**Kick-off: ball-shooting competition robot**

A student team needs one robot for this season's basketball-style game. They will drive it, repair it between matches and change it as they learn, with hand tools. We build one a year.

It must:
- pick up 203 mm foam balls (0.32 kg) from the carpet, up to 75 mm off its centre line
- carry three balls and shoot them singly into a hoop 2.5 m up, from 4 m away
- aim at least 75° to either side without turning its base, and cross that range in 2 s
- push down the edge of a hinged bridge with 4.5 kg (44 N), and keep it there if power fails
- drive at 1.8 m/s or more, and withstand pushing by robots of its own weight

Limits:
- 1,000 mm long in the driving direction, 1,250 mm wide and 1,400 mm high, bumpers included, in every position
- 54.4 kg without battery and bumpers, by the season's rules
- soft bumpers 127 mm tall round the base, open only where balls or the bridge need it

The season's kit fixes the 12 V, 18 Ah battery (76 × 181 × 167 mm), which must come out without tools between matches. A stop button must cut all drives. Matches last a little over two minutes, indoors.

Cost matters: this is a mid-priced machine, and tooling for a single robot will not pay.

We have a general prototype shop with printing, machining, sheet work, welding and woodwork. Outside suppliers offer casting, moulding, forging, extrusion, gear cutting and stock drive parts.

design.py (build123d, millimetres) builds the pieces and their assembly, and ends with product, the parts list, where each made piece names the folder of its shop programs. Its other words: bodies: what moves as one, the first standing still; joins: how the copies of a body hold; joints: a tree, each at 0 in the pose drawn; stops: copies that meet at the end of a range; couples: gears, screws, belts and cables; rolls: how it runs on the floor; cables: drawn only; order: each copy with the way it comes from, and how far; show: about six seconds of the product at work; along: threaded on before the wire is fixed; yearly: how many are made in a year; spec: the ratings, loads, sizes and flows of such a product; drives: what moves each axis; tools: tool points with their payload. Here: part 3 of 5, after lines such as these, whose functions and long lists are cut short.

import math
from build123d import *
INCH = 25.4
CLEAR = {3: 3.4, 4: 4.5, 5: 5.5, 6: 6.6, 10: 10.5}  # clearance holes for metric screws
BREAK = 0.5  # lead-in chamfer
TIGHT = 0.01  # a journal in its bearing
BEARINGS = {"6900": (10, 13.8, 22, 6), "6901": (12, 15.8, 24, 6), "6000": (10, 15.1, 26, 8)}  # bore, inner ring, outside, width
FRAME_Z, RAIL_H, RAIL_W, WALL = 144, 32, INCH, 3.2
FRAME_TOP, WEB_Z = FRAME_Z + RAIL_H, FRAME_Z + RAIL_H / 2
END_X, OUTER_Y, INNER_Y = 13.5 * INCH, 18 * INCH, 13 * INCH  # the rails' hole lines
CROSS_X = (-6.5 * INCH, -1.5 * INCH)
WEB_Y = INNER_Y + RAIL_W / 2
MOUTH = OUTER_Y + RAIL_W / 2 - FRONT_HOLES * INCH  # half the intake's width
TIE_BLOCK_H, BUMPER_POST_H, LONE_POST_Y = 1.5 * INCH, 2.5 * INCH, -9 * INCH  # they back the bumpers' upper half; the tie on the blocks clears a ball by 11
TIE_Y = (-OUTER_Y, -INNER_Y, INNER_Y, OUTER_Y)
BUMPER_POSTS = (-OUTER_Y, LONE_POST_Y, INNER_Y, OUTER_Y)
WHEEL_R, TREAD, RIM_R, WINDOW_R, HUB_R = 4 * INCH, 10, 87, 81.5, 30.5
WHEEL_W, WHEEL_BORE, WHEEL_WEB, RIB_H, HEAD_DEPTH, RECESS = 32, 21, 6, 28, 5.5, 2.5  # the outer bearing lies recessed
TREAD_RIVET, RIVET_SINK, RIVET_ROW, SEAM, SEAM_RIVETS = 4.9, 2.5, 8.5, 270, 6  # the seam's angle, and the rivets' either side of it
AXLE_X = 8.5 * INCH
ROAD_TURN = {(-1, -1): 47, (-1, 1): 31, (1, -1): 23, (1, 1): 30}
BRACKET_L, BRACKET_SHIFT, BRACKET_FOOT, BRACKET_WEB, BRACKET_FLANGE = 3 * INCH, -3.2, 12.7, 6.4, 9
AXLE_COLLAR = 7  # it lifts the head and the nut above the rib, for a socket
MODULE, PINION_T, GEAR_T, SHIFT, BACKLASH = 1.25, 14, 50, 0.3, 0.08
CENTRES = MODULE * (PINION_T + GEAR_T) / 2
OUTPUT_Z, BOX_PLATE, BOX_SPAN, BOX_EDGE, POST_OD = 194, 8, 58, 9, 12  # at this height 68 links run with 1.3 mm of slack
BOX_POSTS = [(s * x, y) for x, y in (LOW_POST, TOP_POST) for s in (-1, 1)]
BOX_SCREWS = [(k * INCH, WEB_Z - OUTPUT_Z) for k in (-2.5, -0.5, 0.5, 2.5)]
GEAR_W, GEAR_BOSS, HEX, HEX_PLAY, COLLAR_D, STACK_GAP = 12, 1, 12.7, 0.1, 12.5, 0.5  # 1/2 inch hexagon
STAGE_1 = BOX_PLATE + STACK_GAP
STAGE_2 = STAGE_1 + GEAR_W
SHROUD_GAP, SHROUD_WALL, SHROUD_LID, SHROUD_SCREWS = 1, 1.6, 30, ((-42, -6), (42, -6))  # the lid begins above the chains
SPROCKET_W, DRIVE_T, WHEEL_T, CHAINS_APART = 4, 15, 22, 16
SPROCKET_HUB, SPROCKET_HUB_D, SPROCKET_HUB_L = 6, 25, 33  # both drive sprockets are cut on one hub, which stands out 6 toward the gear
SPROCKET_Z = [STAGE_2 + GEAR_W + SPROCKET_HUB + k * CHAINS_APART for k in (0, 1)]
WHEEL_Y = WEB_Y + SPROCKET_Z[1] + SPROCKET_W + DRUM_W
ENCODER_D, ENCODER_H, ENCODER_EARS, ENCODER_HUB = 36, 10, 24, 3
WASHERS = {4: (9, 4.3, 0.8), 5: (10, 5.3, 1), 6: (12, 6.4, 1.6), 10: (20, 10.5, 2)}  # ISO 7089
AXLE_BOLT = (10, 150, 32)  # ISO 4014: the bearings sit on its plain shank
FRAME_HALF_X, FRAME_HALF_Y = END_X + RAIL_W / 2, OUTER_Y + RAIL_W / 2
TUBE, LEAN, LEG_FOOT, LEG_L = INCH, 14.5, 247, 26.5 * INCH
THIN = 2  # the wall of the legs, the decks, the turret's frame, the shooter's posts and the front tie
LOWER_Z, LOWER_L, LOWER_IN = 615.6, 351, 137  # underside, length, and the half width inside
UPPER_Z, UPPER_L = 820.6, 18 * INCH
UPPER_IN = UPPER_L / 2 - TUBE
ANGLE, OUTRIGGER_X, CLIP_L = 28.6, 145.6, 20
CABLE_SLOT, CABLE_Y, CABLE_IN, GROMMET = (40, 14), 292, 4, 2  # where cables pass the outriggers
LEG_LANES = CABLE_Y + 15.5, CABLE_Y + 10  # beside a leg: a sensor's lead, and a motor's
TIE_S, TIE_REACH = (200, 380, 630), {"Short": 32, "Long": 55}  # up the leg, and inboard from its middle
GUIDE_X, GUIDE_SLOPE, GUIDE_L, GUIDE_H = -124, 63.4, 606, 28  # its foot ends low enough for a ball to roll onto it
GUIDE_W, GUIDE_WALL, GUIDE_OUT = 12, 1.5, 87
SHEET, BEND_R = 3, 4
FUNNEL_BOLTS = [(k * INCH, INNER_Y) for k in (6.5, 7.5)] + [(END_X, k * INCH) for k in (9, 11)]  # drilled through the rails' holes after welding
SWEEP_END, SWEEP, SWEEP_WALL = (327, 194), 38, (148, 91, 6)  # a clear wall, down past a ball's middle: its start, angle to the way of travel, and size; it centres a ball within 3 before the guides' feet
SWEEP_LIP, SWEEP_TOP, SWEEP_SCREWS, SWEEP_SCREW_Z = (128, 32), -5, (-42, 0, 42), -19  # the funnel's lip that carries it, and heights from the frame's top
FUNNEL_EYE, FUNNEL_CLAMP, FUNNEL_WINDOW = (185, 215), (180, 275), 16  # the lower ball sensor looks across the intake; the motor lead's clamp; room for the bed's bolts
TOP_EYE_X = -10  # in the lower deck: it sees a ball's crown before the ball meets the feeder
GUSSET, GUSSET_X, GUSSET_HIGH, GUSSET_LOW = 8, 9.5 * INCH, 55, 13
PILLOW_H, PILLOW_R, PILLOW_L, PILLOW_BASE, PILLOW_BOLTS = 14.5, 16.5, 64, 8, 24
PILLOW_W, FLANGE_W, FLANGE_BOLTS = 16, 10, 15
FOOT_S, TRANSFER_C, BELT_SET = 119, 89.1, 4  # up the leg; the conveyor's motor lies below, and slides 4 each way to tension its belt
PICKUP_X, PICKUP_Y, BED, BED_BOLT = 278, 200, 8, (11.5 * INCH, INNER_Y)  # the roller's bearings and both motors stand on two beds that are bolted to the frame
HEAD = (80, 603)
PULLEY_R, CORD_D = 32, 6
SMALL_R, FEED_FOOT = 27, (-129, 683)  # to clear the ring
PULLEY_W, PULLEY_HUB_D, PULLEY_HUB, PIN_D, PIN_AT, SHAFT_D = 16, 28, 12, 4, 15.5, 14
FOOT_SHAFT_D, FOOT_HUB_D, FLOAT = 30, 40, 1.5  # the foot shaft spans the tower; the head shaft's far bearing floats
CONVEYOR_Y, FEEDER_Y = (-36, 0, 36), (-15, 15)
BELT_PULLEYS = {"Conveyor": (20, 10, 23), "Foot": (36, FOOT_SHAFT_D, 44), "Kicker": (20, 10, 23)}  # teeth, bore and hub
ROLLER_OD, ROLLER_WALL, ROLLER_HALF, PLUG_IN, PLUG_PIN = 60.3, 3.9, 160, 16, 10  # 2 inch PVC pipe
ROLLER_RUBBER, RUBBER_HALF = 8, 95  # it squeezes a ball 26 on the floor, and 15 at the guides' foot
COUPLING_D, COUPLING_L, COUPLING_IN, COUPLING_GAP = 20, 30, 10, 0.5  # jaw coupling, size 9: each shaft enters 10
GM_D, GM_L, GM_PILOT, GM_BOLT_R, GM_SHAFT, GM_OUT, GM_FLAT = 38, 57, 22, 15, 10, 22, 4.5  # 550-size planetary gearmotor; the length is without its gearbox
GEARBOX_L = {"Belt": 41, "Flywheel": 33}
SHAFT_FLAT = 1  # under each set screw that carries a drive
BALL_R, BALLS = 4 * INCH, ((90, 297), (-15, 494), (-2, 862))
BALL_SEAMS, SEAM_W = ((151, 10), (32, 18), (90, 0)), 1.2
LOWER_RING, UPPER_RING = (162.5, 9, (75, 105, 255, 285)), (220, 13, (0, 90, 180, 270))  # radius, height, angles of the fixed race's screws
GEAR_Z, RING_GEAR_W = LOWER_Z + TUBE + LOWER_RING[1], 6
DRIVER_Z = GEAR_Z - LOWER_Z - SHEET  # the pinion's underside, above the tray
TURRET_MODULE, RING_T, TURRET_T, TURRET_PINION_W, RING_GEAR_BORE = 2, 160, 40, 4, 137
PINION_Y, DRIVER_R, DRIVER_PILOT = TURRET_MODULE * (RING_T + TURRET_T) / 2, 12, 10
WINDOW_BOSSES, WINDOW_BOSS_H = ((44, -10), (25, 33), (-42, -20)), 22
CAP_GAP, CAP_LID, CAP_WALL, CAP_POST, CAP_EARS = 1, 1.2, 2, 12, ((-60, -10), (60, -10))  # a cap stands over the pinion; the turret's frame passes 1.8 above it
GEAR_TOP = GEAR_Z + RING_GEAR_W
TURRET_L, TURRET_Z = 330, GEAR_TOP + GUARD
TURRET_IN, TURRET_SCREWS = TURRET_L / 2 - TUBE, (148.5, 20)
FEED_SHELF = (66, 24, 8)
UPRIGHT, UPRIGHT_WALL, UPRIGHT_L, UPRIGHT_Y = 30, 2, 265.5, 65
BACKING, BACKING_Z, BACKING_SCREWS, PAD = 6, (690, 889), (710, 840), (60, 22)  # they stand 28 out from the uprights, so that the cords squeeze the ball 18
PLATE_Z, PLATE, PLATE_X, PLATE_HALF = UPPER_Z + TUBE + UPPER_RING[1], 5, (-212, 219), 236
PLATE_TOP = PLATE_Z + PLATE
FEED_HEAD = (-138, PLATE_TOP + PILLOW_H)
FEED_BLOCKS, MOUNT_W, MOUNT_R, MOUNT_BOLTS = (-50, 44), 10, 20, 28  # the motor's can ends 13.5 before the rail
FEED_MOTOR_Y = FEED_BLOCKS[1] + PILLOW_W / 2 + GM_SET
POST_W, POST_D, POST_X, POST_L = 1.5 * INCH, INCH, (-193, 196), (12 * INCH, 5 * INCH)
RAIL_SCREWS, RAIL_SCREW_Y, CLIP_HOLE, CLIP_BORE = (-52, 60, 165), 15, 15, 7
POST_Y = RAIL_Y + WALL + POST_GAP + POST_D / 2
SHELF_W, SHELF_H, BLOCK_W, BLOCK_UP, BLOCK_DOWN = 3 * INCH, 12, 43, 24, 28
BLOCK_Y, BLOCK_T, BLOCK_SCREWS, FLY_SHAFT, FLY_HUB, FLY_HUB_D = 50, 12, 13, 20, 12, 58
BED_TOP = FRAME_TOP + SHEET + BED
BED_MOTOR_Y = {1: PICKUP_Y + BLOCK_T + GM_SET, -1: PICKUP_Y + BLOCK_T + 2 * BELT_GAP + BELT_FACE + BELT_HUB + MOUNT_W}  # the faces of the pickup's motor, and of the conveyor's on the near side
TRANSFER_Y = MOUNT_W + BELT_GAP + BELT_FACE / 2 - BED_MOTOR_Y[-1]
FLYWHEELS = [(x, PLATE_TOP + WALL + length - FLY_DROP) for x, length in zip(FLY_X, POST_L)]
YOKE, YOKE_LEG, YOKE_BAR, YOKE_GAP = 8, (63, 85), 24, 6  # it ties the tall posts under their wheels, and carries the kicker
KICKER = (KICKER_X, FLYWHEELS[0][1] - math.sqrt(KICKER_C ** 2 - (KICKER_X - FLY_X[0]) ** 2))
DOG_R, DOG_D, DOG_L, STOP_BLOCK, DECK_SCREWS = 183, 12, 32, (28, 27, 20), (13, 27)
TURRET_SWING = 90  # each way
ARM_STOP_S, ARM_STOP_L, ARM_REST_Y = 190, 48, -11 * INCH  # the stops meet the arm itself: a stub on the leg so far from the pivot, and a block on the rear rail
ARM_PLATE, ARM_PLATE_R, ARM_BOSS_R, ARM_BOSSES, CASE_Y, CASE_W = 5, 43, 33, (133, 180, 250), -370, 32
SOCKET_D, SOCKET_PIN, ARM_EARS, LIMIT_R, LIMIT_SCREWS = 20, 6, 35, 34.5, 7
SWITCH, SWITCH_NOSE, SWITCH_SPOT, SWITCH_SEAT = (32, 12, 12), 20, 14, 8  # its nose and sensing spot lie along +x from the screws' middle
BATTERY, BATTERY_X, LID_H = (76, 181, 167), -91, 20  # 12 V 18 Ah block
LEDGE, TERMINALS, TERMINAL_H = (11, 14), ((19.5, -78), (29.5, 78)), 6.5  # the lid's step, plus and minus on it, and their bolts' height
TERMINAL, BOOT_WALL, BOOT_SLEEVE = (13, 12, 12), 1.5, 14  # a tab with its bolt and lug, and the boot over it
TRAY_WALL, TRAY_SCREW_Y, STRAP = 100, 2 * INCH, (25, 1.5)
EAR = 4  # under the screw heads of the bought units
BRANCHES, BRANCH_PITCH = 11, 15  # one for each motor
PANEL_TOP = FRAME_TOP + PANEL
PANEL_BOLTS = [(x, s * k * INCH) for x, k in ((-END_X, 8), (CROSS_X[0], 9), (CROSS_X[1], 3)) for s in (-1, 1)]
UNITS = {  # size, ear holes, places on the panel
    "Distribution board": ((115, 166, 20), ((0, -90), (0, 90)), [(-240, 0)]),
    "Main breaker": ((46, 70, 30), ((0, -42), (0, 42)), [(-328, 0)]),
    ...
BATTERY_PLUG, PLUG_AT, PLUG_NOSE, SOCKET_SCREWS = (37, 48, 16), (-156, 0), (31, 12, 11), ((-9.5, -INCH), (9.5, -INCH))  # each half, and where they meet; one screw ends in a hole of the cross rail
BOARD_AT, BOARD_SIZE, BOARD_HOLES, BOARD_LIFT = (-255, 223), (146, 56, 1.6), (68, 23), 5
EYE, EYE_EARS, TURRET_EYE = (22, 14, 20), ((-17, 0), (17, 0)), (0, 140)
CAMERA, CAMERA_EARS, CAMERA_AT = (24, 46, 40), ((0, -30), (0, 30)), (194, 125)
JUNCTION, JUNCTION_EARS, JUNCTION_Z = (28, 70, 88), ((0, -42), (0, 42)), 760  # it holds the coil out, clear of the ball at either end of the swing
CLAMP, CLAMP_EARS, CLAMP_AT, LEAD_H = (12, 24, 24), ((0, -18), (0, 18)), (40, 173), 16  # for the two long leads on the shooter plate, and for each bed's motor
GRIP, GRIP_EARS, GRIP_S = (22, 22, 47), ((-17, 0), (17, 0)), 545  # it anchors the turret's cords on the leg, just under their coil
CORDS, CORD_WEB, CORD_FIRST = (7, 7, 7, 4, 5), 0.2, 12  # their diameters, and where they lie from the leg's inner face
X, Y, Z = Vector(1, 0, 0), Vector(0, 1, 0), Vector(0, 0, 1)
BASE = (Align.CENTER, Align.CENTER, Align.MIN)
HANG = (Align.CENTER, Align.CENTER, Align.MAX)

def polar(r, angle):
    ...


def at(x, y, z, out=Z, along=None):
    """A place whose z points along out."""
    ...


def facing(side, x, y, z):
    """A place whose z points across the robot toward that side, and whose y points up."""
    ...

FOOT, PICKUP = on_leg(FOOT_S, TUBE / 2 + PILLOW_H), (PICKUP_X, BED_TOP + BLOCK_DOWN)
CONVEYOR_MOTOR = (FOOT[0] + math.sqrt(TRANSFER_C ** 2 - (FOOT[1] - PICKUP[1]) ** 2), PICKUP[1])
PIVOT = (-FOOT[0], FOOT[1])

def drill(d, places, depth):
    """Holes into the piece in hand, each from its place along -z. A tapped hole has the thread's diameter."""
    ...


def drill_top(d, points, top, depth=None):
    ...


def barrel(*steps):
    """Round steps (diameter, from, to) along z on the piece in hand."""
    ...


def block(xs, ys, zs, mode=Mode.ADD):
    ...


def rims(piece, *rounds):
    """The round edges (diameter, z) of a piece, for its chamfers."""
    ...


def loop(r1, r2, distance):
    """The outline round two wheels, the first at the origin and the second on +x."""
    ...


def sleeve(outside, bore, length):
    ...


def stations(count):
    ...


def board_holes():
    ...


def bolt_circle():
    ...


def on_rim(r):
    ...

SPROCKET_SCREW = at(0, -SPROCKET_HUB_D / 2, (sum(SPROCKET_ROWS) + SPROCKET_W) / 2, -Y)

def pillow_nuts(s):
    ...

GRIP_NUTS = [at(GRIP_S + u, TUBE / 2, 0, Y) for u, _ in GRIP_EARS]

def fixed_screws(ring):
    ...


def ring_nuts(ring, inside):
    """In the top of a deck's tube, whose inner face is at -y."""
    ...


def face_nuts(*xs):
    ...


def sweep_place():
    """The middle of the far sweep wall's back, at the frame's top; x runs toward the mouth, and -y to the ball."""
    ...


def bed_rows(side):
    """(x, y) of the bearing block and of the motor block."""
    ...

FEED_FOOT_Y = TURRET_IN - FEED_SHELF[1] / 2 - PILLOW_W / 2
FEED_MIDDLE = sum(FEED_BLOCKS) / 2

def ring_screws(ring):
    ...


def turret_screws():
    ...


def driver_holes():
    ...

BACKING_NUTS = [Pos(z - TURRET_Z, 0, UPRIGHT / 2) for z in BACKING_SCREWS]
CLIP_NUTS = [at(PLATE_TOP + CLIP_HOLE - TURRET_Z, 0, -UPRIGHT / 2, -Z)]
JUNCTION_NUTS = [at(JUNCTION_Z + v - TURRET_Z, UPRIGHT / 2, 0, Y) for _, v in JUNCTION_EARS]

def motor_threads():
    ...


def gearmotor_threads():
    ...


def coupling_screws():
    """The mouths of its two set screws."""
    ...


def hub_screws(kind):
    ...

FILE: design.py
def make_cord(r1, r2, a, b):
    path = loop(r1, r2, math.dist(a, b)).wire()
    with BuildPart() as piece:
        with BuildSketch(Plane(path @ 0, z_dir=path % 0)):
            Circle(CORD_D / 2)
        sweep(path=path)
    return piece.part

def make_ball():
    with BuildPart() as piece:
        Sphere(BALL_R)
        add(Pos(0, 0, -SEAM_W / 2) * sleeve(2 * BALL_R + 2, 2 * BALL_R - SEAM_W, SEAM_W), mode=Mode.SUBTRACT)  # the mould's seam
    return piece.part


def make_battery():
    """Both terminals stand on a ledge in the lid."""
    length, width, height = BATTERY
    with BuildPart() as piece:
        Box(length, width, height - LID_H - 1, align=BASE)
        Box(length - 2, width - 2, height - LID_H, align=BASE)
        block((-length / 2, length / 2), (-width / 2, width / 2), (height - LID_H, height))
        fillet(piece.edges().filter_by(Axis.Z).filter_by(lambda e: e.length > 2), 3)
        block((LEDGE[0], length), (-width, width), (height - LEDGE[1], height), Mode.SUBTRACT)
        with Locations(*[(x, y, height - LEDGE[1]) for x, y in TERMINALS]):
            Box(4, *TERMINAL[1:], align=BASE)
        with Locations(*[at(x, y, height - LEDGE[1] + TERMINAL_H, X) for x, y in TERMINALS]):  # each tab's bolt, nut and cable lug
            Cylinder(2.5, TERMINAL[0])
            Cylinder(4.3, 10)
    return piece.part


def make_terminal_boot():
    """It covers tab, bolt and lug down to the lid, and its sleeve grips the lead, which leaves along +y."""
    (length, width, height), wall = TERMINAL, BOOT_WALL
    with BuildPart() as piece:
        Box(length + 2 * wall, width + 2 * wall, height + wall, align=BASE)
        fillet(piece.edges().group_by(Axis.Z)[-1], wall)
        with Locations(at(0, width / 2, TERMINAL_H, Y)):
            Cylinder(4.5 + wall, BOOT_SLEEVE, align=BASE)
            Cylinder(4.5, BOOT_SLEEVE, align=BASE, mode=Mode.SUBTRACT)
        Box(length, width, height, align=BASE, mode=Mode.SUBTRACT)
    return piece.part


def make_battery_strap():
    """Over the battery's top and under the tray's floor."""
    width, thick = STRAP
    with BuildPart() as piece:
        block((-BATTERY[0] / 2 - thick, BATTERY[0] / 2 + thick), (-width / 2, width / 2), (-SHEET - thick, BATTERY[2] + thick))
        block((-BATTERY[0] / 2, BATTERY[0] / 2), (-width, width), (-SHEET, BATTERY[2]), Mode.SUBTRACT)
    return piece.part


def unit(size, ears):
    """A housing that stands on z = 0, with two ears for M4 screws."""
    with BuildPart() as piece:
        Box(*size, align=BASE)
        fillet(piece.edges().filter_by(Axis.Z), 2)
        with BuildSketch():
            SlotCenterPoint((0, 0), ears[1], 10)
        extrude(amount=EAR)
        drill_top(CLEAR[4], ears, EAR)
    return piece.part


def ways(count, pitch):
    return [(k - (count - 1) / 2) * pitch for k in range(count)]


def make_distribution_board():
    """Eleven branches, each with its breaker and a pair of terminals; three small outlets; two main studs."""
    size, ears, _ = UNITS["Distribution board"]
    with BuildPart() as piece:
        add(unit(size, ears))
        with Locations(*[(46, y, size[2]) for y in ways(BRANCHES, BRANCH_PITCH)], *[(-16, y, size[2]) for y in (-70, 54, 70)]):
            Box(16, 13, 8, align=BASE)
        with Locations(*[(18, y, size[2]) for y in ways(BRANCHES, BRANCH_PITCH)]):
            Box(24, 7, 18, align=BASE)
        with Locations((-44, -20, size[2]), (-44, 20, size[2])):
            Cylinder(6, 8, align=BASE)
    return piece.part


def make_main_breaker():
    size, ears, _ = UNITS["Main breaker"]
    with BuildPart() as piece:
        add(unit(size, ears))
        with Locations((0, -24, size[2]), (0, 24, size[2])):
            Cylinder(6, 6, align=BASE)
        barrel((14, size[2], size[2] + 12))  # the stop button
    return piece.part


def plug_detent(mode):
    """The humps of the sprung contacts ride 0.4 over each other; drawn as one bead on the plug's nose"""
    (width, length, height), r = PLUG_NOSE, 2
    with Locations(at(0, r + 1 - length, (BATTERY_PLUG[2] + height) / 2 + 0.4 - r, X)):
        Cylinder(r, width - 6, mode=mode)


def make_battery_socket():
    """The robot's half, which is screwed down; it opens toward +y."""
    (width, length, height), (nose_w, nose_l, nose_h) = BATTERY_PLUG, PLUG_NOSE
    with BuildPart() as piece:
        block((-width / 2, width / 2), (-length, 0), (0, height))
        block((-nose_w / 2, nose_w / 2), (-nose_l, 0), ((height - nose_h) / 2, (height + nose_h) / 2), Mode.SUBTRACT)
        plug_detent(Mode.SUBTRACT)
        drill_top(CLEAR[4], SOCKET_SCREWS, height)
    return piece.part


def make_battery_plug():
    """The battery's half: only its sprung contacts hold it, and it pulls off by its handle."""
    (width, length, height), (nose_w, nose_l, nose_h) = BATTERY_PLUG, PLUG_NOSE
    with BuildPart() as piece:
        block((-width / 2, width / 2), (0, length), (0, height))
        block((-nose_w / 2, nose_w / 2), (-nose_l, 0), ((height - nose_h) / 2, (height + nose_h) / 2))
        plug_detent(Mode.ADD)
        block((-4, 4), (4, length - 4), (height, height + 34))
        block((-4, 4), (10, length - 10), (height, height + 27), Mode.SUBTRACT)
    return piece.part


def make_robot_controller():
    size, ears, _ = UNITS["Robot controller"]
    with BuildPart() as piece:
        add(unit(size, ears))
        with Locations(*[(x + 30, 0, size[2]) for x in ways(4, 24)]):
            Box(22, size[1] - 6, 16, align=BASE)
    return piece.part


def make_radio():
    size, ears, _ = UNITS["Radio"]
    with BuildPart() as piece:
        add(unit(size, ears))
        with Locations(*[(x, -20, size[2]) for x in ways(12, 9)]):
            Box(3, 50, 2, align=HANG, mode=Mode.SUBTRACT)
    return piece.part


def make_motor_controller():
    """A fan on top, supply terminals at -x and motor terminals at +x."""
    size, ears, _ = UNITS["Motor controller"]
    with BuildPart() as piece:
        add(unit(size, ears))
        with Locations((-28, 0, 0), (28, 0, 0)):
            Box(14, 24, 14, align=BASE)
        with Locations((0, 0, size[2])):
            Box(36, 36, 10, align=BASE)
        drill_top(33, [(0, 0)], size[2] + 10, 6)
        barrel((16, size[2], size[2] + 9))
    return piece.part


def make_signal_lamp():
    size, ears, _ = UNITS["Signal lamp"]
    with BuildPart() as piece:
        add(unit(size, ears))
        barrel((30, size[2], size[2] + 55))
        fillet(rims(piece, (30, size[2] + 55)), 10)
    return piece.part


def make_ball_sensor():
    """It looks along +x."""
    with BuildPart() as piece:
        add(unit(EYE, EYE_EARS))
        drill(5, [at(EYE[0] / 2, y, 14, X) for y in (-2.8, 2.8)], 1)
    return piece.part


def make_top_ball_sensor():
    """It looks along +z."""
    with BuildPart() as piece:
        add(unit(EYE, EYE_EARS))
        drill_top(5, [(-2.8, 0), (2.8, 0)], EYE[2], 1)
    return piece.part


def make_camera():
    """The lens, in its ring of lamps, looks along +x."""
    with BuildPart() as piece:
        add(unit(CAMERA, CAMERA_EARS))
        with Locations(at(CAMERA[0] / 2, 0, 23, X)):
            barrel((30, 0, 3), (14, 0, 8))
    return piece.part


def make_junction_box():
    return unit(JUNCTION, JUNCTION_EARS)


def make_cable_clamp():
    """Two leads pass along x."""
    with BuildPart() as piece:
        add(unit(CLAMP, CLAMP_EARS))
        drill(6.5, [at(CLAMP[0] / 2, y, LEAD_H, X) for y in (-5, 5)], CLAMP[0])
    return piece.part


def cord_lanes():
    """(diameter, distance from the leg's inner face) of the turret's cords."""
    return [(d, CORD_FIRST + sum(CORDS[:k]) + k * CORD_WEB + d / 2) for k, d in enumerate(CORDS)]


def make_cord_grip():
    """Its insert squeezes the five cords and the limit switch's lead, which pass along x."""
    with BuildPart() as piece:
        add(unit(GRIP, GRIP_EARS))
        for d, z in [(3, INNER_Y - TUBE / 2 - LEG_LANES[0]), *cord_lanes()]:
            drill(d, [at(GRIP[0] / 2, polar(CABLE_IN, LEAN)[0], z, X)], GRIP[0])
    return piece.part


# ---- Where each copy goes, what holds it, and in which order
# Every screw without a lock nut goes in with medium threadlocker; those in the polycarbonate panel go in dry.
# Those that pass the gear guard, the backing or a unit's plastic ear into metal go in dry too, and have a nylon patch.

PLACES, BODIES, JOINS, ORDER, JOINTS, COUPLES, DRIVES, TYRES, STOPS = {}, {"base": []}, [], [], [], [], [], [], []
FLIP = Rot(180, 0, 0)


def copy(piece, place, body="base", **joins):
    """Places one copy. Each join names the copies that it is pressed into, welded to, and so on."""
    PLACES.setdefault(piece, []).append(place)
    name = f"{piece}-{len(PLACES[piece])}"
    BODIES.setdefault(body, []).append(name)
    JOINS.extend([name, other, how] for how, others in joins.items() for other in ([others] if isinstance(others, str) else others))
    return name


def point(place, *local):
    return (place * Pos(*(local or (0, 0, 0)))).position


def way(place, local=Z):
    return point(place, *local) - point(place)


def listed(vector):
    return [round(v, 4) for v in vector]


def put(steps, names, side, travel=100):
    steps.append({"put": [names] if isinstance(names, str) else names, "from": listed(side), "travel": travel})
    return names


def bring(steps, names, *moves):
    steps.append({"put": [names] if isinstance(names, str) else names, "path": [listed(move) for move in moves]})
    return names


def fit(steps, piece, place, side, travel=100, body="base", **joins):
    return put(steps, copy(piece, place, body, **joins), side, travel)


def fasten(steps, piece, places, body="base", travel=None, **joins):
    """Screws or nuts that all come in along the z of their places."""
    length = piece.rpartition("x")[2]
    return put(steps, [copy(piece, place, body, **joins) for place in places], way(places[0]), travel or (int(length) + 5 if length.isdigit() else 20))


def washered(steps, piece, places, body="base"):
    """Screws with a washer under each head; the places are on the work."""
    d = int(piece.rpartition("M")[2][0])
    fasten(steps, f"Washer M{d}", places, body)
    return fasten(steps, piece, [place * Pos(0, 0, WASHERS[d][2]) for place in places], body)


def rivet(steps, d, host, places, body="base"):
    """Sets rivet nuts in a copy, at places in its own coordinates."""
    piece, _, k = host.rpartition("-")
    fasten(steps, f"Rivet nut M{d}", [PLACES[piece][int(k) - 1] * place for place in places], body, crimp=host)


def close(name, steps):
    """What was built aside, as one thing to put."""
    ORDER.append({"group": name, "steps": steps})
    return "@" + name


def hinge(name, on, centre, axis=Y, **more):
    JOINTS.append({"name": name, "type": "hinge", "on": on, "moves": name, "at": listed(centre), "axis": listed(axis), **more})


def bearing(steps, size, place, housing, outer, inner):
    """Pressed into its housing from +z; gives the inner ring."""
    rings = [copy(f"Bearing {size} outer ring", place, outer, press=housing), copy(f"Bearing {size} inner ring", place, inner)]
    return put(steps, rings, way(place), 30)[1]


def housed(piece, place, width, outer, inner):
    """A block with its 6901 bearing, built aside; gives the group and the inner ring."""
    steps = []
    housing = fit(steps, piece, place, Z, body=outer)
    ring = bearing(steps, "6901", place * Pos(0, 0, width - BEARINGS["6901"][3]), housing, outer, inner)
    return close(housing, steps), ring


def mount_unit(steps, piece, place, ears, body="base", screw="Screw M4x12"):
    name = fit(steps, piece, place, way(place), 100, body)
    fasten(steps, screw, [place * Pos(u, v, EAR) for u, v in ears], body)
    return name


def encoder(steps, kind, place, shaft_d, body):
    put(steps, [copy(f"{kind} encoder", place), copy(f"{kind} encoder rotor", place * Pos(0, 0, 1), body)], way(place), 40)
    fasten(steps, "Screw M3x8", [place * Pos(s * ENCODER_EARS, 0, EAR) for s in (-1, 1)])
    fasten(steps, "Set screw M3x3", [place * at(0, shaft_d / 2 + 3, ENCODER_H / 2, Y)], body, 60)


def build_frame():
    bolts = []

    def corner(x, y, turn, side):
        place = Pos(x, y, FRAME_Z + WALL + INCH / 2) * Rot(0, 0, turn)
        bolts.extend(point(place, u, 0, 0) for u in stations(3))
        fit(ORDER, "Corner bar", place, side, 80)

    for x, turn in zip(CROSS_X, (-90, 90)):
        fit(ORDER, "Cross rail", Pos(x, 0, WEB_Z) * Rot(0, 0, turn), Z)
        for s in (-1, 1):
            corner(x, s * (INNER_Y - INCH), 90, s * Y)
    for y in (-INNER_Y, INNER_Y, -OUTER_Y, OUTER_Y):
        fit(ORDER, "Long rail", Pos(0, y, WEB_Z) * Rot(0, 0, 180 * (y < 0)), Y * math.copysign(1, y))
        for s in (-1, 1):
            corner(s * (END_X - INCH), y, 0, s * X)
    fit(ORDER, "Rear rail", Pos(-END_X, 0, WEB_Z) * Rot(0, 0, 90), -X)
    put(ORDER, [copy("Rail spacer", Pos(-END_X, y, FRAME_Z + WALL)) for y in (LONE_POST_Y, ARM_REST_Y)], X, 40)
    fit(ORDER, "Arm rest", Pos(-END_X, ARM_REST_Y, FRAME_TOP), Z)
    fasten(ORDER, "Bolt M6x50", [at(-END_X, ARM_REST_Y, FRAME_Z, -Z)])
    put(ORDER, [copy("Bumper post", Pos(-END_X, y, FRAME_TOP)) for y in BUMPER_POSTS], Z)
    put(ORDER, [copy("Skid", Pos(-END_X, s * OUTER_Y, FRAME_Z)) for s in (-1, 1)], -Z)
    posts = [Vector(-END_X, y) for y in BUMPER_POSTS]
    long = posts + [Vector(END_X, y) for y in TIE_Y] + [Vector(BED_BOLT[0], s * BED_BOLT[1]) for s in (-1, 1)]
    plain = [p for p in bolts if all(math.dist((p.X, p.Y), (q.X, q.Y)) > 1 for q in long)]
    fasten(ORDER, "Bolt M6x50", [Pos(p.X, p.Y, FRAME_TOP) for p in plain])
    fasten(ORDER, "Bolt M6x110", [Pos(p.X, p.Y, FRAME_TOP + BUMPER_POST_H) for p in posts])
    fasten(ORDER, "Lock nut M6", [at(p.X, p.Y, FRAME_Z, -Z) for p in plain + posts[1:3]])  # the corner posts' bolts end in the skids
    for s in (-1, 1):
        for x in (-AXLE_X, AXLE_X):
            for side, y, middle in ((s, OUTER_Y - RAIL_W / 2, OUTER_Y), (-s, WEB_Y, INNER_Y)):
                fit(ORDER, "Axle bracket", facing(side, x, s * y, WHEEL_R), -Z)
                bring(ORDER, [copy("Screw M6x12", Pos(x + u, s * middle, FRAME_Z + WALL)) for u in (-INCH, INCH)], 13 * Z, -s * 40 * Y)


def close_front():
    """The tie goes on once the pickup roller is in; then the funnels get their walls."""
    put(ORDER, [copy("Tie block", Pos(END_X, y, FRAME_TOP)) for y in TIE_Y], Z)
    fit(ORDER, "Front tie", Pos(END_X, 0, FRAME_TOP + TIE_BLOCK_H + TUBE / 2) * Rot(0, 0, 90), Z)
    put(ORDER, [copy("Tie sleeve", Pos(END_X, y, FRAME_TOP + TIE_BLOCK_H + THIN)) for y in TIE_Y], Z, 40)
    put(ORDER, [copy("Skid", Pos(END_X, s * OUTER_Y, FRAME_Z)) for s in (-1, 1)], -Z)
    washered(ORDER, "Bolt M6x110", [Pos(END_X, y, FRAME_TOP + TIE_BLOCK_H + TUBE) for y in TIE_Y])
    fasten(ORDER, "Lock nut M6", [at(END_X, y, FRAME_Z, -Z) for y in TIE_Y[1:3]])  # the outer bolts end in the skids
    middle, out = point(sweep_place()), way(sweep_place(), -Y)
    for s in (-1, 1):
        face = Vector(out.X, s * out.Y)
        wall = at(middle.X, s * middle.Y, FRAME_TOP + SWEEP_TOP, face, Z.cross(face))
        fit(ORDER, "Sweep wall", wall, -Z, 200)
        washered(ORDER, "Button screw M4x16", [wall * Pos(u, SWEEP_SCREW_Z - SWEEP_TOP, SWEEP_WALL[2]) for u in SWEEP_SCREWS])
        fasten(ORDER, "Lock nut M4", [wall * at(u, SWEEP_SCREW_Z - SWEEP_TOP, -SHEET, -Z) for u in SWEEP_SCREWS], travel=10)


def build_gearbox(s, side):
    """Gives the drive sprocket."""
    box, steps, drive, cluster = facing(s, 0, s * WEB_Y, OUTPUT_Z), [], f"{side} drive", f"{side} cluster"
    out, width = way(box), BEARINGS["6900"][3]
    middle, output = box * Pos(0, CENTRES), box * Rot(0, 0, 180 / GEAR_T)
    plate = fit(steps, "Motor plate", box, out)
    rings = [bearing(steps, "6900", place * Pos(0, 0, BOX_PLATE - width), plate, "base", body) for place, body in ((middle, cluster), (output, drive))]
    motors = []
    for k, x in enumerate((-CENTRES, CENTRES), 1):
        place, rotor = middle * Pos(x, 0), f"{side} motor {k}"
        turned = place * Rot(0, 0, 180 / PINION_T)
        case, shaft = put(steps, [copy("Drive motor", place), copy("Drive motor shaft", turned, rotor)], -out, 60)
        fasten(steps, "Motor screw", [place * Pos(u, v, BOX_PLATE) for u, v in motor_threads()])
        motors.append((rotor, point(place), case, shaft, fit(steps, "Motor pinion", turned * Pos(0, 0, STAGE_1), out, 40, rotor, press=shaft)))
        fit(steps, "Pinion retainer", turned * Pos(0, 0, STAGE_2), out, 40, rotor, press=shaft)
    first = fit(steps, "Gear", middle * Pos(0, 0, STAGE_1), out, 40, cluster)
    second = fit(steps, "Cluster shaft", middle, out, 60, cluster, press=rings[0])
    shaft = fit(steps, "Output shaft", output, out, 80, drive, press=rings[1])
    last, hub = fit(steps, "Gear", output * Pos(0, 0, STAGE_2), out, 80, drive), output * Pos(0, 0, STAGE_2 + GEAR_W)
    mount_unit(steps, "Gear shroud", box * Pos(0, 0, BOX_PLATE), SHROUD_SCREWS)
    driver = fit(steps, "Drive sprocket", hub, out, 60, drive)
    fasten(steps, "Set screw M5x6", [hub * SPROCKET_SCREW * Pos(0, 0, 6 - (SPROCKET_HUB_D - HEX + HEX_PLAY) / 2)], drive)
    put(steps, [copy("Gearbox post", box * Pos(x, y, BOX_PLATE)) for x, y in BOX_POSTS], out, 60)
    lid, outer = box * Pos(0, 0, 2 * BOX_PLATE + BOX_SPAN) * Rot(0, 180, 0), []
    plate = fit(outer, "Outer plate", lid, out)
    for y, body, journal in ((CENTRES, cluster, second), (0, drive, shaft)):
        JOINS.append([bearing(outer, "6900", lid * Pos(0, y, BOX_PLATE - width), plate, "base", body), journal, "press"])
    put(steps, close(plate, outer), out, 40)
    washered(steps, "Screw M6x75", [box * Pos(x, y, 2 * BOX_PLATE + BOX_SPAN) for x, y in BOX_POSTS])
    encoder(steps, "Drive", box * Pos(0, 0, 2 * BOX_PLATE + BOX_SPAN), BEARINGS["6900"][0] + TIGHT, drive)
    put(ORDER, close(f"{side} gearbox", steps), Z, 150)
    fasten(ORDER, "Screw M6x10", [box * at(x, y, -WALL, -Z) for x, y in BOX_SCREWS], travel=40)
    hinge(drive, "base", point(box))
    hinge(cluster, "base", point(middle))
    COUPLES.append({"follows": cluster, "drive": drive, "ratio": -GEAR_T / PINION_T, "between": [second, last]})
    for rotor, centre, _, _, pinion in motors:
        hinge(rotor, "base", centre)
        COUPLES.append({"follows": rotor, "drive": cluster, "ratio": -GEAR_T / PINION_T, "between": [pinion, first]})
    # The robot would tip at 0.5 g: the controller ramps its speed at 2500 degrees a second squared (0.3 g, 7 N m a side), and lets it coast when disabled.
    DRIVES.append({"joint": drive, "by": list(motors[0][2:4]), "rated": 16, "peak": 55, "speed": 1750, "ramp": 2500, "brake": False})  # both motors drive it, at 40 A each; one is named
    return driver


def wheel(steps, place, body):
    centre = fit(steps, "Wheel", place, way(place), 60, body)
    tyre = fit(steps, "Tread", place, way(place), 60, body, glue=centre)  # the strip is wrapped on, bonded and riveted; it goes on as a ring
    for spot in on_rim(WHEEL_R - RIVET_SINK):
        fasten(steps, "Tread rivet", [place * spot], body, stake=centre)
    return centre, tyre


def wheel_screws(steps, piece, place, body):
    fasten(steps, piece, [place * Pos(x, y, WHEEL_W - HEAD_DEPTH) for x, y in bolt_circle()], body)


def build_side(s, side):
    driver = build_gearbox(s, side)
    for plane, end in zip(SPROCKET_Z, (s, -s)):
        body, steps, x = f"{side} {'front' if end > 0 else 'rear'} wheel", [], end * AXLE_X
        place = at(x, s * WHEEL_Y, WHEEL_R, s * Y, X.rotate(Axis.Y, -ROAD_TURN[end, s]))
        centre, tyre = wheel(steps, place, body)
        width, inboard = BEARINGS["6000"][3], WHEEL_Y - WEB_Y - plane
        outer, inner, long = WHEEL_W - width - RECESS, BREAK - inboard, plane == SPROCKET_Z[0]
        bearing(steps, "6000", place * Pos(0, 0, outer), centre, body, "base")
        spacer, screw = ("Long sprocket drum", "Screw M5x65") if long else ("Sprocket drum", "Screw M5x50")
        housing = fit(steps, spacer, place * Pos(0, 0, SPROCKET_W - inboard), -s * Y, 30, body)
        fit(steps, "Middle axle spacer", place * Pos(0, 0, inner + width + CHAINS_APART * long), -s * Y, 70)
        if long:
            fit(steps, "Offset axle spacer", place * Pos(0, 0, inner + width), -s * Y, 40)
        bearing(steps, "6000", place * Pos(0, 0, inner + width) * FLIP, housing, body, "base")
        driven = fit(steps, "Wheel sprocket", place * Pos(0, 0, -inboard), -s * Y, 30, body)
        wheel_screws(steps, screw, place, body)
        fasten(steps, "Lock nut M5", [place * at(u, v, -inboard, -Z) for u, v in bolt_circle()], body)
        if not long:
            fit(steps, "Offset axle spacer", place * Pos(0, 0, inner - CHAINS_APART), -s * Y, 40)
        fit(steps, "Long axle spacer", place * Pos(0, 0, WEB_Y + WASHERS[10][2] - WHEEL_Y), -s * Y, 80)
        fit(steps, "Short axle spacer", place * Pos(0, 0, WHEEL_W - RECESS), s * Y, 20)
        for out, y in ((-s, WEB_Y + WASHERS[10][2]), (s, OUTER_Y - RAIL_W / 2 - WASHERS[10][2])):  # they bridge the brackets' slots
            fasten(steps, "Washer M10", [facing(out, x, s * y, WHEEL_R)])
        put(ORDER, close(body, steps), -Z, 220)
        for piece, out, y, travel in (("Axle bolt", s, OUTER_Y - RAIL_W / 2 + BRACKET_WEB, AXLE_BOLT[1] + 5), ("Lock nut M10", -s, WEB_Y - BRACKET_WEB, 40)):
            web = facing(out, x, s * y, WHEEL_R)
            fasten(ORDER, "Axle collar", [web], travel=40)
            fasten(ORDER, piece, [web * Pos(0, 0, AXLE_COLLAR)], travel=travel)
        chain = copy("Chain", facing(-end, 0, s * (WEB_Y + plane + SPROCKET_W / 2), OUTPUT_Z))
        ORDER.append({"put": [chain], "in_place": "threaded"})
        hinge(body, "base", point(place))
        COUPLES.append({"follows": body, "drive": f"{side} drive", "between": [driven, driver], "belt": chain})
        TYRES.append([body, tyre])


def build_panel():
    fit(ORDER, "Battery tray", Pos(BATTERY_X, 0, FRAME_Z), -Z, 150)
    for x, side in zip(CROSS_X, (-X, X)):
        bring(ORDER, [copy("Lock nut M5", Pos(x, s * TRAY_SCREW_Y, FRAME_Z + WALL)) for s in (-1, 1)], 12 * Z, 40 * side)
    fasten(ORDER, "Button screw M5x16", [at(x, s * TRAY_SCREW_Y, FRAME_Z - SHEET, -Z) for x in CROSS_X for s in (-1, 1)])
    fit(ORDER, "Panel", Pos(0, 0, FRAME_TOP), Z)
    fasten(ORDER, "Button screw M5x20", [Pos(x, y, PANEL_TOP) for x, y in PANEL_BOLTS])
    for x, y in PANEL_BOLTS:
        bring(ORDER, copy("Lock nut M5", at(x, y, FRAME_TOP - WALL, -Z)), -13 * Z, (-40 if x == CROSS_X[0] else 40) * X)
    for piece, (_, ears, places) in UNITS.items():
        put(ORDER, [copy(piece, Pos(x, y, PANEL_TOP)) for x, y in places], Z)
        screw = washered if piece == "Robot controller" else fasten  # its case is metal: washers keep its screws' ends clear of the frame
        screw(ORDER, "Screw M4x10", [Pos(x + u, y + v, PANEL_TOP + EAR) for x, y in places for u, v in ears])
    fit(ORDER, "Battery socket", Pos(*PLUG_AT, PANEL_TOP), Z)
    fasten(ORDER, "Screw M4x25", [Pos(PLUG_AT[0] + u, PLUG_AT[1] + v, PANEL_TOP + BATTERY_PLUG[2]) for u, v in SOCKET_SCREWS])
    board = Pos(*BOARD_AT, PANEL_TOP + BOARD_LIFT)
    put(ORDER, [copy("Board spacer", board * Pos(u, v, -BOARD_LIFT)) for u, v in board_holes()], Z)
    fit(ORDER, "Signal board", board, Z)
    fasten(ORDER, "Screw M3x16", [board * Pos(u, v, BOARD_SIZE[2]) for u, v in board_holes()])


def leg_place(end, y):
    return Rot(0, 0, 180 * (end < 0)) * at(LEG_FOOT, end * y, FRAME_TOP, X.rotate(Axis.Y, -LEAN), Z.rotate(Axis.Y, -LEAN))


def build_tower():
    """It is TIG welded in a jig and stood on the frame, where gussets and funnels are spotted through the rails' holes; then it is drilled, and its rivet nuts are set."""
    steps, sides, ends, legs, outriggers = [], {}, {}, {}, {}
    for deck, z, inside, length in (("Lower", LOWER_Z, LOWER_IN, LOWER_L), ("Upper", UPPER_Z, UPPER_IN, UPPER_L)):
        tubes = []
        for s in (-1, 1):
            sides[deck, s] = fit(tubes, f"{deck} deck side", Rot(0, 0, 90 - 90 * s) * Pos(0, inside + TUBE / 2, z + TUBE / 2), s * Y)
        for s in (-1, 1):
            ends[deck, s] = fit(tubes, f"{deck} deck end", Rot(0, 0, 90 * s) * Pos(0, (length - TUBE) / 2, z + TUBE / 2), Z, weld=[sides[deck, -1], sides[deck, 1]])
        put(steps, close(f"{deck.lower()} deck", tubes), Z)
    for s in (-1, 1):
        for end in (-1, 1):
            outriggers[end, s] = fit(steps, "Outrigger", at(end * OUTRIGGER_X, s * (INNER_Y - TUBE / 2 + GUIDE_OUT) / 2, LOWER_Z, -Z, -end * Y), -Z, weld=sides["Lower", s])
            stub = fit(steps, "Stub", leg_place(end, s * (WEB_Y + UPPER_L / 2) / 2) * Pos(LEG_L + TUBE / 2, 0, 0) * Rot(0, 0, -90 * s * end), s * Y, weld=sides["Upper", s])
            legs[end, s] = fit(steps, "Cord leg" if s == end == 1 else "Leg", leg_place(end, s * INNER_Y), s * Y, weld=[stub, outriggers[end, s]])
            fit(steps, "Gusset", facing(-s, end * GUSSET_X, s * (WEB_Y + GUSSET), WEB_Z), s * Y, weld=legs[end, s])
            if s < 0:
                fit(steps, "Outrigger end", at(end * OUTRIGGER_X, -WEB_Y - CLIP_L / 2, LOWER_Z, -Z, -end * Y), -Y, weld=legs[end, s])
        slope = Rot(0, GUIDE_SLOPE, 0)
        guide = fit(steps, "Guide", Pos(GUIDE_X, s * (GUIDE_OUT - GUIDE_W / 2), LOWER_Z) * slope, -Z, weld=outriggers[-1, s])
        bring(steps, copy("Far funnel" if s > 0 else "Near funnel", Pos(0, 0, FRAME_TOP), weld=guide), 5 * s * Y, -200 * Z)
        if s > 0:
            fit(steps, "Turret tray", Pos(0, PINION_Y, LOWER_Z), Z, 60, weld=[outriggers[-1, s], outriggers[1, s]])
        else:
            fit(steps, "Arm motor plate", facing(-1, PIVOT[0], -WEB_Y, PIVOT[1]), -Y, weld=legs[-1, s])
            fit(steps, "Arm switch plate", facing(-1, PIVOT[0], TUBE / 2 + ARM_PLATE - INNER_Y, PIVOT[1]), Y, weld=legs[-1, s])
            fit(steps, "Arm stop", leg_place(-1, -INNER_Y) * Pos(FOOT_S + ARM_STOP_S, (TUBE + ARM_STOP_L) / 2) * Rot(0, 0, 90), Y, weld=legs[-1, s])
    for leg in ((1, -1), (1, 1), (-1, -1)):
        rivet(steps, 5, legs[leg], pillow_nuts(FOOT_S))
    rivet(steps, 4, legs[1, 1], GRIP_NUTS)
    rivet(steps, 4, sides["Lower", 1], face_nuts(*[TOP_EYE_X + u for u, _ in EYE_EARS]))
    for s in (-1, 1):
        rivet(steps, 4, sides["Lower", s], ring_nuts(LOWER_RING, LOWER_IN))
        rivet(steps, 5, sides["Lower", s], face_nuts(s * HEAD[0] - FLANGE_BOLTS, s * HEAD[0] + FLANGE_BOLTS))
        rivet(steps, 4, sides["Upper", s], face_nuts(*DECK_SCREWS, *[-x for x in DECK_SCREWS]))
        for tube in (sides["Upper", s], ends["Upper", s]):
            rivet(steps, 4, tube, ring_nuts(UPPER_RING, UPPER_IN))
    put(ORDER, close("tower", steps), Z, 300)
    for end, s in ((1, -1), (1, 1), (-1, 1)):  # the legs that carry cables
        fit(ORDER, "Slot grommet", at(end * (OUTRIGGER_X - (ANGLE + WALL) / 2), s * CABLE_Y, LOWER_Z, Z, Y), Z, 20, press=outriggers[end, s])  # it snaps in by its lips
        for up in TIE_S[:2 + (end > 0)]:
            place = leg_place(end, s * INNER_Y)
            tie = at(*point(place, up, 0, 0), (-s * Y).cross(way(place)), -s * Y)
            ORDER.append({"put": [copy("Long cable tie" if end == s == 1 and up < TIE_S[2] else "Short cable tie", tie, tie=legs[end, s])], "in_place": "tied"})
    for s in (-1, 1):
        put(ORDER, [copy("Gusset shim", facing(s, end * GUSSET_X, s * WEB_Y, WEB_Z)) for end in (-1, 1)], -Z, 30)
        fasten(ORDER, "Screw M6x12", [at(end * GUSSET_X + u, s * (WEB_Y - WALL), WEB_Z, -s * Y) for end in (-1, 1) for u in (-INCH, INCH)], travel=40)
        bring(ORDER, [copy("Screw M6x16", Pos(x, s * y, FRAME_TOP + SHEET)) for x, y in FUNNEL_BOLTS[:2]], 25 * Z, -s * 80 * Y, 250 * Z)
        bring(ORDER, [copy("Lock nut M6", at(x, s * y, FRAME_TOP - WALL, -Z)) for x, y in FUNNEL_BOLTS[:2]], -11 * Z, -s * 40 * Y)
    top = Pos(0, 0, FRAME_TOP + SHEET)
    for piece, place, ears in [("Ball sensor", top * Location(FUNNEL_EYE, -90), EYE_EARS), *[("Cable clamp", top * Pos(FUNNEL_CLAMP[0], s * FUNNEL_CLAMP[1]), CLAMP_EARS) for s in (-1, 1)]]:
        mount_unit(ORDER, piece, place, ears, screw="Screw M4x16")
        fasten(ORDER, "Lock nut M4", [place * at(u, v, -SHEET, -Z) for u, v in ears])
    mount_unit(ORDER, "Top ball sensor", facing(-1, TOP_EYE_X, LOWER_IN, LOWER_Z + TUBE / 2), EYE_EARS)
    mount_unit(ORDER, "Cord grip", leg_place(1, INNER_Y) * at(GRIP_S, TUBE / 2, 0, Y, X), GRIP_EARS)


def across(centre):
    """A shaft's own place: its z is the robot's y."""
    return facing(1, centre[0], 0, centre[1])


def pinned(steps, piece, place, height, shaft, body, side, hub=PULLEY_HUB_D):
    """Slides a pulley or plug along its shaft, and drives the spring pin through both."""
    name = fit(steps, piece, place, side, 700, body)
    fit(steps, f"Spring pin 4x{hub}", place * at(-hub / 2, 0, height, X), way(place, X), 60, body, press=[name, shaft])
    return name


def belt_pulley(steps, kind, place, body, side=-Y, flats=(0, 0)):
    """Slides it on, and tightens its two set screws; flats: how deep the shaft is flattened under each."""
    name, (_, bore, hub) = fit(steps, f"{kind} belt pulley", place, side, 120, body), BELT_PULLEYS[kind]
    for mouth, flat in zip(hub_screws(kind), flats):
        fasten(steps, "Set screw M4x5", [place * mouth * Pos(0, 0, 5 - (hub - bore) / 2 - flat)], body)
    return name


def pillow(steps, centre, y, up, shaft, outer, inner):
    """Slides a pillow block onto a journal, with its bearing toward the shoulder; gives the places of its screws."""
    inward = -math.copysign(1, y) * Y
    place = at(*(Vector(centre[0], y, centre[1]) - inward * PILLOW_W / 2), inward, up.cross(inward))
    group, ring = housed("Pillow block", place, PILLOW_W, outer, inner)
    JOINS.append([ring, shaft, "press"])
    put(steps, group, -inward, 40)
    return [place * at(s * PILLOW_BOLTS, PILLOW_BASE - PILLOW_H, PILLOW_W / 2, Y) for s in (-1, 1)]


def gearmotor(steps, kind, place, flat, thickness, screw, outer, inner):
    """Screws a gearmotor to a plate from behind; its shaft's flat looks along flat."""
    pair = put(steps, [copy(f"{kind} gearmotor", place, outer), copy(f"{kind} gearmotor shaft", at(*point(place), way(place), flat), inner)], -way(place), 40)
    fasten(steps, screw, [place * Pos(u, v, thickness) for u, v in gearmotor_threads()], outer)
    return pair


def coupling(steps, centre, bearing_y, flat, body):
    """Slides a jaw coupling onto a shaft's far end, beyond its bearing; gives its place."""
    place = at(centre[0], bearing_y + COUPLING_GAP, centre[1], Y, flat)
    fit(steps, "Jaw coupling", place, Y, 40, body)
    return place


def set_screws(steps, place, body):
    """One bears on the shaft's flat, the other on the gearmotor's."""
    fasten(steps, "Set screw M4x5", [place * mouth * Pos(0, 0, tip + 5 - COUPLING_D / 2) for mouth, tip in zip(coupling_screws(), (GM_SHAFT / 2 - SHAFT_FLAT, GM_FLAT))], body)


def cord(piece, a, b, y, body="base", steps=ORDER):
    name = copy(piece, at(a[0], y, a[1], Y, Vector(b[0] - a[0], 0, b[1] - a[1])), body)
    steps.append({"put": [name], "in_place": "threaded"})  # a cord's ends are melted and pressed together; a toothed belt is looped on before its shafts are screwed down
    return name

def bed_motor(steps, kind, centre, side, body):
    """A gearmotor on its block, with the tie that holds its lead."""
    place = facing(-side, centre[0], side * BED_MOTOR_Y[side], centre[1])
    fit(steps, "Motor block", place, Y)
    pair = gearmotor(steps, kind, place, Z, MOUNT_W, "Button screw M4x16", "base", body)
    steps.append({"put": [copy("Motor cable tie", place * Pos(0, 0, 7 - GEARBOX_L["Belt"]) * Rot(0, 0, 90), tie=pair[0])], "in_place": "tied"})
    return pair


def build_pickup():
    """The roller, its motor and the conveyor's are lined up on their beds on the bench, and bolted to the frame as one. Gives the conveyor motor's pulley."""
    steps, drive, place = [], [], across(PICKUP)
    shaft = fit(steps, "Pickup shaft", place, Y, body="pickup")
    plug = pinned(steps, "Roller plug", place * Pos(0, 0, -ROLLER_HALF) * FLIP, PLUG_PIN, shaft, "pickup", -Y)
    tube = fit(steps, "Roller tube", place * Pos(0, 0, -ROLLER_HALF), Y, 700, "pickup", glue=plug)
    fit(steps, "Roller sleeve", place * Pos(0, 0, -RUBBER_HALF), Y, 500, "pickup", glue=tube)
    JOINS.append([pinned(steps, "Roller plug", place * Pos(0, 0, ROLLER_HALF), PLUG_PIN, shaft, "pickup", Y), tube, "glue"])
    for s in (-1, 1):
        group, ring = housed("Bearing block", facing(-s, PICKUP[0], s * (PICKUP_Y + BLOCK_T), PICKUP[1]), BLOCK_T, "base", "pickup")
        JOINS.append([ring, shaft, "press"])
        put(steps, group, s * Y, 80)
    jaws = coupling(steps, PICKUP, PICKUP_Y + BLOCK_T, Z, "pickup")
    pair = bed_motor(drive, "Belt", PICKUP, 1, "pickup")
    put(steps, close("pickup drive", drive), Y, 60)
    set_screws(steps, jaws, "pickup")
    DRIVES.append({"joint": "pickup", "by": pair, "rated": 2, "peak": 6, "speed": 4200, "brake": False})

    drive = []
    pair = bed_motor(drive, "Conveyor", CONVEYOR_MOTOR, -1, "conveyor")
    driver = belt_pulley(drive, "Conveyor", at(CONVEYOR_MOTOR[0], TRANSFER_Y, CONVEYOR_MOTOR[1], Y, Z), "conveyor", Y, (GM_SHAFT / 2 - GM_FLAT, 0))
    # The cords run at 1.3 m/s, one ball's step at a time: from the lower sensor's signal until that sensor is clear. The top sensor stops them
    # until the feeder is empty and the turret near its middle, so two balls wait on the guides while the roller runs on.
    DRIVES.append({"joint": "conveyor", "by": pair, "rated": 2, "peak": 6, "speed": 4200, "brake": False})
    for s, piece in ((1, "Far bed"), (-1, "Near bed")):
        fit(steps, piece, Pos(0, 0, BED_TOP - BED), -Z)
        if s < 0:
            put(steps, close("conveyor drive", drive), -Y, 60)
        washered(steps, "Bolt M5x20", [at(x + u, s * y, BED_TOP - BED, -Z) for x, y in bed_rows(s) for u in (-BLOCK_SCREWS, BLOCK_SCREWS)])
        fit(ORDER, "Front rail", Pos(END_X, s * (MOUTH + FRAME_HALF_Y) / 2, WEB_Z) * Rot(0, 0, -90), X)
        fasten(ORDER, "Thick washer M6", [Pos(BED_BOLT[0], s * BED_BOLT[1], FRAME_TOP)])
    put(ORDER, close("pickup", steps), Z, 200)
    for s in (-1, 1):
        places, (x, y) = [(x, s * y) for x, y in FUNNEL_BOLTS[2:]], BED_BOLT
        fasten(ORDER, "Screw M6x25", [Pos(u, v, BED_TOP) for u, v in places])
        bring(ORDER, [copy("Lock nut M6", at(u, v, FRAME_TOP - WALL, -Z)) for u, v in places], -12 * Z, -22 * X, -150 * Z)
        bring(ORDER, copy("Lock nut M6", Pos(x, s * y, BED_TOP)), 25 * X, 150 * Z)
        fasten(ORDER, "Bolt M6x55", [at(x, s * y, FRAME_Z, -Z)])
    return driver


def build_conveyor():
    driver, out = build_pickup(), way(leg_place(1, 0))
    steps, place = [], across(FOOT)
    shaft = fit(steps, "Foot shaft", place, Y, body="conveyor foot")
    foot = [pinned(steps, "Foot pulley", place * Pos(0, 0, y), PIN_AT, shaft, "conveyor foot", Y, FOOT_HUB_D) for y in CONVEYOR_Y]
    driven = belt_pulley(steps, "Foot", place * Pos(0, 0, TRANSFER_Y), "conveyor foot", flats=(0, SHAFT_FLAT))
    screws = [p for s in (-1, 1) for p in pillow(steps, FOOT, s * INNER_Y, out, shaft, "base", "conveyor foot")]
    put(ORDER, close("conveyor foot", steps), out, 200)
    fasten(ORDER, "Screw M5x20", screws)

    steps, place, screws = [], across(HEAD), []
    shaft = fit(steps, "Head shaft", place, Y, body="conveyor head")
    head = [pinned(steps, "Pulley", place * Pos(0, 0, y), PIN_AT, shaft, "conveyor head", Y) for y in CONVEYOR_Y]
    for s in (-1, 1):
        flange = facing(-s, HEAD[0], s * LOWER_IN, HEAD[1])
        group, ring = housed("Flange block", flange, FLANGE_W, "base", "conveyor head")
        if s < 0:
            JOINS.append([ring, shaft, "press"])
        put(steps, group, s * Y, 40)
        screws.append([flange * Pos(u, LOWER_Z + TUBE / 2 - HEAD[1], FLANGE_W) for u in (-FLANGE_BOLTS, FLANGE_BOLTS)])
    bring(ORDER, close("conveyor head", steps), -100 * Z, 300 * X)
    for places in screws:
        fasten(ORDER, "Screw M5x20", places)
    for name, centre in (("pickup", PICKUP), ("conveyor", CONVEYOR_MOTOR), ("conveyor foot", FOOT), ("conveyor head", HEAD)):
        hinge(name, "base", point(across(centre)))
    cords = [cord("Conveyor cord", FOOT, HEAD, y) for y in CONVEYOR_Y]
    COUPLES.append({"follows": "conveyor foot", "drive": "conveyor", "between": [driven, driver], "belt": cord("Transfer belt", CONVEYOR_MOTOR, FOOT, TRANSFER_Y)})
    COUPLES.append({"follows": "conveyor head", "drive": "conveyor foot", "between": [head[1], foot[1]], "belt": cords[1]})


def turntable(deck, ring, z, *moves):
    bring(ORDER, [copy(f"{deck} ring fixed race", Pos(0, 0, z)), copy(f"{deck} ring turning race", Pos(0, 0, z), "turret")], *moves)
    fasten(ORDER, "Flat screw M4x20" if deck == "Upper" else "Flat screw M4x16", [Pos(x, y, z + ring[1] - 1) for x, y in fixed_screws(ring)])


def build_turret():
    turntable("Lower", LOWER_RING, LOWER_Z + TUBE, 10 * Z, -450 * X)
    motor = Pos(0, PINION_Y, LOWER_Z + SHEET)
    turned = motor * Rot(0, 0, 180 / TURRET_T)
    pair = bring(ORDER, [copy("Turret motor", motor), copy("Turret motor output", turned, "turret pinion")], 60 * Z, -400 * X)
    washered(ORDER, "Button screw M5x16", [motor * at(x, y, -SHEET, -Z) for x, y in WINDOW_BOSSES])
    turned = turned * Pos(0, 0, DRIVER_Z)
    pinion = bring(ORDER, copy("Turret pinion", turned, "turret pinion"), 30 * Z, -400 * X)
    fasten(ORDER, "Flat screw M4x8", [turned * Pos(x, y, TURRET_PINION_W) for x, y in driver_holes()], "turret pinion")
    gear = bring(ORDER, copy("Ring gear", Pos(0, 0, GEAR_Z), "turret"), 20 * Z, -450 * X)
    fasten(ORDER, "Flat screw M4x12", [Pos(x, y, GEAR_TOP) for x, y in ring_screws(LOWER_RING)], "turret")
    bring(ORDER, copy("Gear guard", Pos(0, 0, GEAR_TOP), "turret"), 10 * Z, -450 * X)
    bring(ORDER, copy("Pinion cap", motor), 60 * Z, -400 * X)
    fasten(ORDER, "Screw M4x8", [motor * Pos(u, v, EAR) for u, v in CAP_EARS], travel=50)
    hinge("turret", "base", (0, 0, GEAR_Z), Z, range=[-TURRET_SWING, TURRET_SWING])
    hinge("turret pinion", "base", point(motor), Z)
    COUPLES.append({"follows": "turret pinion", "drive": "turret", "ratio": -RING_T / TURRET_T, "between": [pinion, gear]})
    DRIVES.append({"joint": "turret", "by": pair, "rated": 12, "peak": 40, "speed": 110, "brake": True})  # it has no brake: its worm holds it

    steps, tube = [], Pos(0, TURRET_IN + TUBE / 2, TURRET_Z + TUBE / 2)
    end = fit(steps, "Turret end", Rot(0, 0, -90) * tube, X, body="turret")
    for s in (-1, 1):
        side = fit(steps, "Turret side", Rot(0, 0, 90 - 90 * s) * tube, s * Y, body="turret", weld=end)
        fit(steps, "Feeder shelf", Pos(FEED_FOOT[0], s * (TURRET_IN - FEED_SHELF[1] / 2), FEED_FOOT[1] - PILLOW_H - FEED_SHELF[2]), Z, body="turret", weld=side)
    rivet(steps, 5, end, face_nuts(-UPRIGHT_Y, UPRIGHT_Y), "turret")
    bring(ORDER, close("turret frame", steps), 10 * Z, -450 * X)
    fasten(ORDER, "Screw M4x8", [Pos(x, y, TURRET_Z + THIN) for x, y in turret_screws()], "turret", 40)

    steps, place = [], across(FEED_FOOT)
    shaft = fit(steps, "Feeder foot shaft", place, Y, body="feeder foot")
    foot = [pinned(steps, "Small pulley", place * Pos(0, 0, y) * FLIP, PIN_AT, shaft, "feeder foot", Y) for y in FEEDER_Y]
    screws = [p for s in (-1, 1) for p in pillow(steps, FEED_FOOT, s * (FEED_FOOT_Y + PILLOW_W / 2), Z, shaft, "turret", "feeder foot")]
    bring(ORDER, close("feeder foot", steps), 50 * Z, -300 * X)
    fasten(ORDER, "Screw M5x16", screws, "turret")

    for s in (-1, 1):
        face = lambda x: at(x, s * UPPER_IN, UPPER_Z + TUBE / 2, -s * Y, -X)
        middle = sum(DECK_SCREWS) / 2
        for piece, x, high, screw in (("Stop block", -middle, STOP_BLOCK[1], "Screw M4x35"), ("Limit switch", middle, SWITCH_SEAT, "Screw M4x16")):
            fit(ORDER, piece, face(x), -s * Y, 40)
            fasten(ORDER, screw, [face(x) * Pos(u, 0, high) for u in (-LIMIT_SCREWS, LIMIT_SCREWS)])
    turntable("Upper", UPPER_RING, UPPER_Z + TUBE, 100 * Z)

    steps = []
    fit(steps, "Shooter plate", Pos(0, 0, PLATE_Z), Z, body="turret")
    fit(steps, "Dog", Pos(DOG_R, 0, PLATE_Z), -Z, body="turret")
    fasten(steps, "Button screw M6x16", [Pos(DOG_R, 0, PLATE_TOP)], "turret")
    put(ORDER, close("shooter plate", steps), Z)
    fasten(ORDER, "Flat screw M4x12", [Pos(x, y, PLATE_TOP) for x, y in ring_screws(UPPER_RING)], "turret")

    steps, face = [], TURRET_IN - UPRIGHT
    uprights = put(steps, [copy(piece, at(TURRET_IN - UPRIGHT / 2, s * UPRIGHT_Y, TURRET_Z, -X, Z), "turret") for s, piece in ((-1, "Near upright"), (1, "Far upright"))], X)
    for upright in uprights:
        rivet(steps, 4, upright, BACKING_NUTS, "turret")
        rivet(steps, 5, upright, CLIP_NUTS, "turret")
    rivet(steps, 4, uprights[1], JUNCTION_NUTS, "turret")
    backing = at(face, 0, sum(BACKING_Z) / 2, -X, -Y)
    plate = fit(steps, "Backing", backing, -X, body="turret")
    fasten(steps, "Flat screw M4x16", [at(face - BACKING, s * UPRIGHT_Y, z, -X) for s in (-1, 1) for z in BACKING_SCREWS], "turret")
    fit(steps, "Feed pad", backing * Pos(0, 0, BACKING), -X, body="turret", glue=plate)
    put(ORDER, close("uprights", steps), Z, 300)
    fasten(ORDER, "Screw M5x16", [at(TURRET_IN - UPRIGHT_WALL, s * UPRIGHT_Y, TURRET_Z + TUBE / 2, -X) for s in (-1, 1)], "turret", 50)
    put(ORDER, [copy("Upright clip", Pos(TURRET_IN, s * UPRIGHT_Y, PLATE_TOP) * Rot(0, 0, -90), "turret") for s in (-1, 1)], Z)
    washered(ORDER, "Button screw M5x10", [Pos(TURRET_IN + CLIP_HOLE, s * UPRIGHT_Y, PLATE_TOP + WALL) for s in (-1, 1)], "turret")
    washered(ORDER, "Button screw M5x16", [at(TURRET_IN + WALL, s * UPRIGHT_Y, PLATE_TOP + CLIP_HOLE, X) for s in (-1, 1)], "turret")
    mount_unit(ORDER, "Junction box", facing(1, TURRET_IN - UPRIGHT / 2, UPRIGHT_Y + UPRIGHT / 2, JUNCTION_Z), JUNCTION_EARS, "turret")

    steps, drive, place = [], [], across(FEED_HEAD)
    mount = facing(-1, FEED_HEAD[0], FEED_MOTOR_Y, FEED_HEAD[1])
    fit(drive, "Feeder mount", mount, Z, body="turret")
    pair = gearmotor(drive, "Belt", mount * Rot(0, 0, 45), Z, MOUNT_W, "Button screw M4x16", "turret", "feeder")
    shaft = fit(steps, "Feeder head shaft", place * Pos(0, 0, FEED_MIDDLE), Y, body="feeder")
    head = [pinned(steps, "Pulley", place * Pos(0, 0, y) * FLIP, PIN_AT, shaft, "feeder", Y) for y in FEEDER_Y]
    screws = [p for y in FEED_BLOCKS for p in pillow(steps, FEED_HEAD, y, Z, shaft, "turret", "feeder")]
    jaws = coupling(steps, FEED_HEAD, FEED_BLOCKS[1] + PILLOW_W / 2, Z, "feeder")
    put(steps, close("feeder drive", drive), Y, 60)
    set_screws(steps, jaws, "feeder")
    put(ORDER, close("feeder head", steps), Z)
    fasten(ORDER, "Screw M5x16", screws, "turret")
    fasten(ORDER, "Screw M4x12", [mount * at(s * MOUNT_BOLTS, PILLOW_BASE - PILLOW_H, MOUNT_W / 2, Y) for s in (-1, 1)], "turret")
    cords = [cord("Feeder cord", FEED_HEAD, FEED_FOOT, y, "turret") for y in FEEDER_Y]
    hinge("feeder", "turret", point(place))
    hinge("feeder foot", "turret", point(across(FEED_FOOT)))
    COUPLES.append({"follows": "feeder foot", "drive": "feeder", "between": [foot[0], head[0]], "belt": cords[0]})
    # The feeder takes a ball from the conveyor while the turret is near its middle, and holds it at the sensor while the turret aims.
    DRIVES.append({"joint": "feeder", "by": pair, "rated": 2, "peak": 6, "speed": 4200, "brake": False})


def build_stands(k, piece, head):
    """The two welded stands of a head; the tall ones are welded to their yoke in one jig. Gives their groups and feet."""
    (x, z), stands, feet, shelves = FLYWHEELS[k], [], [], []
    for s in (-1, 1):
        steps = []
        column = fit(steps, piece, at(POST_X[k], s * POST_Y, PLATE_TOP + WALL, -s * Y, Z), s * Y, body=head)
        feet.append(fit(steps, "Post foot", Pos(POST_X[k], s * POST_Y, PLATE_TOP + WALL), -Z, body=head, weld=column))
        shelves.append(fit(steps, "Shelf" if s > 0 else "Near shelf", at(x, s * BLOCK_Y, z - BLOCK_DOWN, Z, s * Y), -s * Y, body=head, weld=column))
        stands.append(close(column, steps))
    if k == 0:
        steps = []
        fit(steps, "Head yoke", at(KICKER[0] - PILLOW_H - YOKE, 0, KICKER[1], X, Y), X, body=head, weld=shelves)
        for stand in stands:
            put(steps, stand, Z)
        stands = [close("tall stand", steps)]
    return stands, feet, shelves[1]
